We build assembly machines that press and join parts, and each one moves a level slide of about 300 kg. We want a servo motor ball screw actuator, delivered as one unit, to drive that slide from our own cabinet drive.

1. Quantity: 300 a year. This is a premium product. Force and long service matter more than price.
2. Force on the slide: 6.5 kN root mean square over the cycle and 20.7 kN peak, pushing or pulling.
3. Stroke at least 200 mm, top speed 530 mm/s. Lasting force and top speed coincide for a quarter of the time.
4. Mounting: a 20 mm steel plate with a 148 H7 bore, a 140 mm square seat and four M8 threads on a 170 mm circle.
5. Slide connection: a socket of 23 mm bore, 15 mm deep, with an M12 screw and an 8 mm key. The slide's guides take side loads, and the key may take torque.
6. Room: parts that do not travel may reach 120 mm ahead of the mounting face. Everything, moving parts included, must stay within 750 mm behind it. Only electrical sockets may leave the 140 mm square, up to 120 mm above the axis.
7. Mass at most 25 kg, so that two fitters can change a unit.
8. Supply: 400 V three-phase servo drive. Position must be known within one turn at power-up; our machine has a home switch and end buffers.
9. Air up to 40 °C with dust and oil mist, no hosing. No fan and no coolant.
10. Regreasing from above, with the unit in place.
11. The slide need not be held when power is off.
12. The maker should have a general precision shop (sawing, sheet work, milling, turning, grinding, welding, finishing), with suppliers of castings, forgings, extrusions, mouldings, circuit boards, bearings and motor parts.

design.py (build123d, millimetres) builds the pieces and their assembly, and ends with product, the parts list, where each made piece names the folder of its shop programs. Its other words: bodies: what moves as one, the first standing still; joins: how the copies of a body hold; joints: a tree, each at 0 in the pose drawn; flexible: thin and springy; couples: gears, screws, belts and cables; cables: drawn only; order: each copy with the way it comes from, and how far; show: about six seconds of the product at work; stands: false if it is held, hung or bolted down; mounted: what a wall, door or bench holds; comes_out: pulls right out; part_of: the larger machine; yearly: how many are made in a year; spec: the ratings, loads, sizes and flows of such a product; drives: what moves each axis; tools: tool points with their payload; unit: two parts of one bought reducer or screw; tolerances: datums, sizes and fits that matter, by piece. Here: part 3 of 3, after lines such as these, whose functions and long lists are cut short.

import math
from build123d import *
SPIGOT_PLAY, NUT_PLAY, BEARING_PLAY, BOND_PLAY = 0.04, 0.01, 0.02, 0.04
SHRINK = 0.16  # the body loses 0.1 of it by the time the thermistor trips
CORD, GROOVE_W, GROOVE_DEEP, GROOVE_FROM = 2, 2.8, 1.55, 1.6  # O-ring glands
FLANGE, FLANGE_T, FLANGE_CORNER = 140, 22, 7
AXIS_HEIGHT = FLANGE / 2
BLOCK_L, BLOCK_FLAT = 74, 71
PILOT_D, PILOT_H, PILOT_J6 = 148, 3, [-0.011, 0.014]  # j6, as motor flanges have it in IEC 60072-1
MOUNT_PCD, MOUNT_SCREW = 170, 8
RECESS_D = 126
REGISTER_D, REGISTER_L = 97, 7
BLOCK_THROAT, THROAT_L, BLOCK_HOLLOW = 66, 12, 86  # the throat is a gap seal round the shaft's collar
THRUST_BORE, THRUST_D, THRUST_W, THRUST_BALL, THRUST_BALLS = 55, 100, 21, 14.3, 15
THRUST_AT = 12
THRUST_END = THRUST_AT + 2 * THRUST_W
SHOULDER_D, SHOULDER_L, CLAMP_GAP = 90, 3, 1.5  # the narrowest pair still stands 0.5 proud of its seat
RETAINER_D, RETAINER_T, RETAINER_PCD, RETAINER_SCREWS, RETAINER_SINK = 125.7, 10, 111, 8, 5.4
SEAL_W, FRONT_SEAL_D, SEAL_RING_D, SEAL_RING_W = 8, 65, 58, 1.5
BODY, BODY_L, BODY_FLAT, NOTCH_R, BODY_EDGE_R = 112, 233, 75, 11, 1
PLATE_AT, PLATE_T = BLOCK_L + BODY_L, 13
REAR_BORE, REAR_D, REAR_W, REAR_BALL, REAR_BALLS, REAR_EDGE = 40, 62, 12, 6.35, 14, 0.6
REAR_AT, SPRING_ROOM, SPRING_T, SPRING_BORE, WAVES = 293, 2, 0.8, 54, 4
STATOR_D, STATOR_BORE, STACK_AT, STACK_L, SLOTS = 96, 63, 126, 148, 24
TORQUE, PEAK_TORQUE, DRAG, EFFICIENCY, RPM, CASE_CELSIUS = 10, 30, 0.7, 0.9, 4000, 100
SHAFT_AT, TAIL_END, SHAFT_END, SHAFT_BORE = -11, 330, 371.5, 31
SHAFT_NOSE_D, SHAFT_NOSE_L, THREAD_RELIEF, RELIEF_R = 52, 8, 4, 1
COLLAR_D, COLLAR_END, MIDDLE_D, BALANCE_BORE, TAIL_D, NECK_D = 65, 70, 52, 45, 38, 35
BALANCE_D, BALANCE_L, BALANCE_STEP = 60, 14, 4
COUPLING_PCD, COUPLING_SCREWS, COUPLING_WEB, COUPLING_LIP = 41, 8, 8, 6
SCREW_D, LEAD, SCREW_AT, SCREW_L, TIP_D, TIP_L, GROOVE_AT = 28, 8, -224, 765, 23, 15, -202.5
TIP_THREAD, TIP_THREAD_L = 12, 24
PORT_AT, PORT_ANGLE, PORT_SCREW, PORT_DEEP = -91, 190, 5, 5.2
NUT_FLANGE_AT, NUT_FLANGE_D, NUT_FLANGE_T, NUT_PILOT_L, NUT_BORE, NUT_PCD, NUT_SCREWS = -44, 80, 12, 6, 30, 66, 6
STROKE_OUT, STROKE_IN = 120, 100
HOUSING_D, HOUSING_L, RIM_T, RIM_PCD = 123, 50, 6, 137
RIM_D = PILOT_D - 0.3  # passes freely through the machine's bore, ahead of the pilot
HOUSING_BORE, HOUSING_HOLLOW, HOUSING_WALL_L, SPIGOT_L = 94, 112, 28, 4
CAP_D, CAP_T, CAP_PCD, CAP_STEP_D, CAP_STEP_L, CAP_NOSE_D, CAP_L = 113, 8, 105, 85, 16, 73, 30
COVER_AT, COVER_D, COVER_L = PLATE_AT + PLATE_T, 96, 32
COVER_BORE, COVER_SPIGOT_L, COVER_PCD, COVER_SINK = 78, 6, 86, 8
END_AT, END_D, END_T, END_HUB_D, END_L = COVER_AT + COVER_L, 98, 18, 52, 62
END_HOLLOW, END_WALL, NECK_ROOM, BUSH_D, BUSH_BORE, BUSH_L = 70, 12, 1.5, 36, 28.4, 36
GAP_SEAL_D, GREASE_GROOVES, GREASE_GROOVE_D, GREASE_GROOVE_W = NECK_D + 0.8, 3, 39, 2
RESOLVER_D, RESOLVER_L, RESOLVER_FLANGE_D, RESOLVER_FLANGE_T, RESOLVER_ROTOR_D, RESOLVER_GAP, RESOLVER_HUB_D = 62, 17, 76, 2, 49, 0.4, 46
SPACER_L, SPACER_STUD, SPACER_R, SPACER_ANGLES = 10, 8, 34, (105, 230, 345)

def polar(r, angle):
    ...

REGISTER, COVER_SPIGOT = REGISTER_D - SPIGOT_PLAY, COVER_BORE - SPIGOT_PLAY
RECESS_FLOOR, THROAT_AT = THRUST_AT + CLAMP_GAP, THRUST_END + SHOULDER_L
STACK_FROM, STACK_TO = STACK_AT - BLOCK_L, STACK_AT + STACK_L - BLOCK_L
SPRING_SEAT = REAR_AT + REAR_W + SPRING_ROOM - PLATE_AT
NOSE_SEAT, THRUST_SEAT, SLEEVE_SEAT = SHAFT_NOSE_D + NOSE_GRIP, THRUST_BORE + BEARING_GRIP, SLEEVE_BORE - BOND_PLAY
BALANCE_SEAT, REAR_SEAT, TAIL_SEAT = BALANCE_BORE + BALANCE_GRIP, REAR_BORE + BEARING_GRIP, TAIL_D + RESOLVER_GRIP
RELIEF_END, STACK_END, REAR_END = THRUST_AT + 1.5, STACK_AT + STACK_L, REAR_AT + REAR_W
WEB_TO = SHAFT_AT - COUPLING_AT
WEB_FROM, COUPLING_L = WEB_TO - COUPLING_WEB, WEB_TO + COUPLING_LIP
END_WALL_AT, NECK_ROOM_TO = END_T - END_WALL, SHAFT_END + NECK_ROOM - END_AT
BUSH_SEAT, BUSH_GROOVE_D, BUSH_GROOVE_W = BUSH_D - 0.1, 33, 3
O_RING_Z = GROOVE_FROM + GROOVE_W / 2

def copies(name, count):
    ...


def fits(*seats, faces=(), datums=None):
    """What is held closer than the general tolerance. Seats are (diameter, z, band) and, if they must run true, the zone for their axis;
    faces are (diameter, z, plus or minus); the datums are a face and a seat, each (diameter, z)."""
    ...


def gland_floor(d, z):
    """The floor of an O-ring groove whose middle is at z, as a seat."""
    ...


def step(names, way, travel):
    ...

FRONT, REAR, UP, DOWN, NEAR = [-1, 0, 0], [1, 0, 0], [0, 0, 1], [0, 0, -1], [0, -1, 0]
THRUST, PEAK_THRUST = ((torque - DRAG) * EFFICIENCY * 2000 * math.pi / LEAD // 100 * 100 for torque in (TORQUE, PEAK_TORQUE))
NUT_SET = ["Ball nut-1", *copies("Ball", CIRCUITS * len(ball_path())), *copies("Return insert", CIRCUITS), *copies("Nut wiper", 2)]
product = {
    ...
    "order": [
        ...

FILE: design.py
        step(["Ball screw-1", *NUT_SET], FRONT, 585), step(copies("Nut screw, thread lock", NUT_SCREWS), FRONT, 40),  # the nut's nose is checked on a dial: true within 0.05
        step("Grease nipple, thread lock-1", UP, 40), step("Port screw, thread lock-1", [0, *polar(1, PORT_ANGLE)], 15),
        # The seams of front housing and front cap take flange sealant, which is no piece
        step("Front housing-1", FRONT, 235), step(copies("Housing screw", 4), FRONT, 65),
        {"group": "front cap", "steps": [{"put": ["Front cap-1"]}, step("Front lip seal-1", FRONT, 15)]},
        step("@front cap", FRONT, 185), step(copies("Cap screw", 4), FRONT, 45), step("Plug washer-1", UP, 15), step("Grease plug-1", UP, 25),
        step("Side label-1", [0, 1, 0], 10), step("Rating label-1", NEAR, 20),
    ],
    # Bearing seats are drawn in the middle of H7 and k5.
    "tolerances": {
        "Hollow shaft": fits(*[(d, at - SHAFT_AT, *bands) for d, at, *bands in (
            (NOSE_SEAT, SHAFT_AT + SHAFT_NOSE_L / 2, "js5", 0.02), (THRUST_SEAT, THRUST_AT + THRUST_W, "js5"), (SLEEVE_SEAT, STACK_AT + STACK_L / 2, "js6", 0.02),
            (BALANCE_SEAT, STACK_END + BALANCE_L / 2, "js5"), (REAR_SEAT, REAR_AT + REAR_W / 2, "js5", 0.02), (TAIL_SEAT, TAIL_END - RESOLVER_L / 2, "js5", 0.02),
            (NECK_D, SHAFT_END - END_WALL / 2, "h9", 0.05), (SHAFT_BORE, STACK_AT, "H12", 0.2))],
            faces=[(SHAFT_NOSE_D - 4, 0, 0.01), (BALANCE_BORE - 2.5, REAR_AT - SHAFT_AT, 0.1)],
            datums=[(COLLAR_D - 4, THRUST_END - SHAFT_AT), (THRUST_SEAT, THRUST_AT + THRUST_W - SHAFT_AT)]),
        "Coupling ring": fits((SHAFT_NOSE_D, WEB_FROM / 2, "H5"), (SHAFT_NOSE_D, WEB_TO + COUPLING_LIP / 2, "H6", 0.01), faces=[(SHAFT_NOSE_D - 4, WEB_TO, 0.01)],
                              datums=[(NUT_PCD, 0), (SHAFT_NOSE_D, WEB_FROM / 2)]),
        "Balance ring": fits((BALANCE_BORE, BALANCE_L / 2, "H7")),
        "Front block": fits((PILOT_D, -PILOT_H / 2, PILOT_J6, 0.02), (RECESS_D, 0, "H7", 0.02), (THRUST_D + BEARING_PLAY, THRUST_AT + THRUST_W, "JS7"),
                            (BLOCK_THROAT, THROAT_AT + THROAT_L / 2, "H10"), (REGISTER, BLOCK_L + GROOVE_FROM / 2, "h7", 0.03), gland_floor(REGISTER_D, BLOCK_L + O_RING_Z),
                            faces=[(RETAINER_PCD, RECESS_FLOOR, 0.1), (SHOULDER_D + 4, THRUST_END, 0.1), (BODY, BLOCK_L, 0.1)],
                            datums=[(PILOT_D + 6, 0), (THRUST_D + BEARING_PLAY, THRUST_AT + THRUST_W)]),
        "Motor body": fits((REGISTER_D, REGISTER_L / 2, "H7"), (STATOR_D - SHRINK, STACK_FROM + STACK_L / 2, "JS7", 0.04), (REGISTER_D, BODY_L - REGISTER_L / 2, "H7", 0.05),
                           faces=[(BODY - 6, BODY_L, 0.1)], datums=[(BODY - 6, 0), (REGISTER_D, REGISTER_L / 2)]),
        "Rear plate": fits((REGISTER, -GROOVE_FROM / 2, "h7"), (REAR_D + BEARING_PLAY, -REAR_W / 2, "JS7", 0.02), (RESOLVER_D + BEARING_PLAY, PLATE_T, "H7", 0.03),
                           (COVER_SPIGOT, PLATE_T + GROOVE_FROM / 2, "h7", 0.03), gland_floor(REGISTER_D, -O_RING_Z), gland_floor(COVER_BORE, PLATE_T + O_RING_Z),
                           faces=[(SPRING_BORE + 3, SPRING_SEAT, 0.1), (2 * SPACER_R, PLATE_T + COVER_SPIGOT_L, 0.1)], datums=[(BODY - 6, 0), (REGISTER, -GROOVE_FROM / 2)]),
        "Encoder cover": fits((COVER_BORE, COVER_L / 2, "H7"), faces=[(COVER_PCD, COVER_L, 0.05)], datums=[(COVER_PCD, 0), (COVER_BORE, COVER_L / 2)]),
        "End cap": fits((COVER_SPIGOT, -GROOVE_FROM / 2, "h7"), (GAP_SEAL_D, END_WALL_AT + 1, "H9", 0.03), (BUSH_D, END_L - BUSH_L / 2, "H8", 0.04), gland_floor(COVER_BORE, -O_RING_Z),
                        datums=[(COVER_PCD, 0), (COVER_SPIGOT, -GROOVE_FROM / 2)]),
        "Guide bush": fits((BUSH_SEAT, BUSH_L / 2, "h9"), (BUSH_BORE, BUSH_L / 2, "H10")),
        "Bearing retainer": fits((RETAINER_D, RETAINER_T / 2, "h10")),
        "Front housing": fits((RIM_D, HOUSING_L - RIM_T / 2, "h10"), (RECESS_D - SPIGOT_PLAY, HOUSING_L + SPIGOT_L / 2, "h7"), (HOUSING_BORE, SPIGOT_L / 2, "H7", 0.04),
                              datums=[(RECESS_D + 2, HOUSING_L), (RECESS_D - SPIGOT_PLAY, HOUSING_L + SPIGOT_L / 2)]),
        "Front cap": fits((HOUSING_BORE - SPIGOT_PLAY, CAP_L + SPIGOT_L / 2, "h7"), (FRONT_SEAL_D, SEAL_W / 2, "H8", 0.04),
                          datums=[(HOUSING_BORE + 3, CAP_L), (HOUSING_BORE - SPIGOT_PLAY, CAP_L + SPIGOT_L / 2)]),
    },
    "show": [{"move": {"stroke": STROKE_OUT}, "seconds": 1.8}, {"move": {"stroke": -STROKE_IN}, "seconds": 2.8}, {"move": {"stroke": 0}, "seconds": 1.4}],
    "stands": False,
    "mounted": ["Front block-1"],
    "part_of": "press or feed axis of a machine",
    "spec": {
        "grams": 22000,
        "size": [SCREW_L, FLANGE, None],
        "volts": 400,
        "rpm": RPM,
        "ambient": CASE_CELSIUS,  # round the encoder board, at the lasting duty
        "mates": [["Front block-1", f"PCD {MOUNT_PCD}"], ["Ball screw-1", f"M{TIP_THREAD}"]],
        "loads": [{"on": "Ball screw-1", "newtons": PEAK_THRUST, "way": way, "at": [SCREW_AT, 0, AXIS_HEIGHT]} for way in (REAR, FRONT)],
    },
}
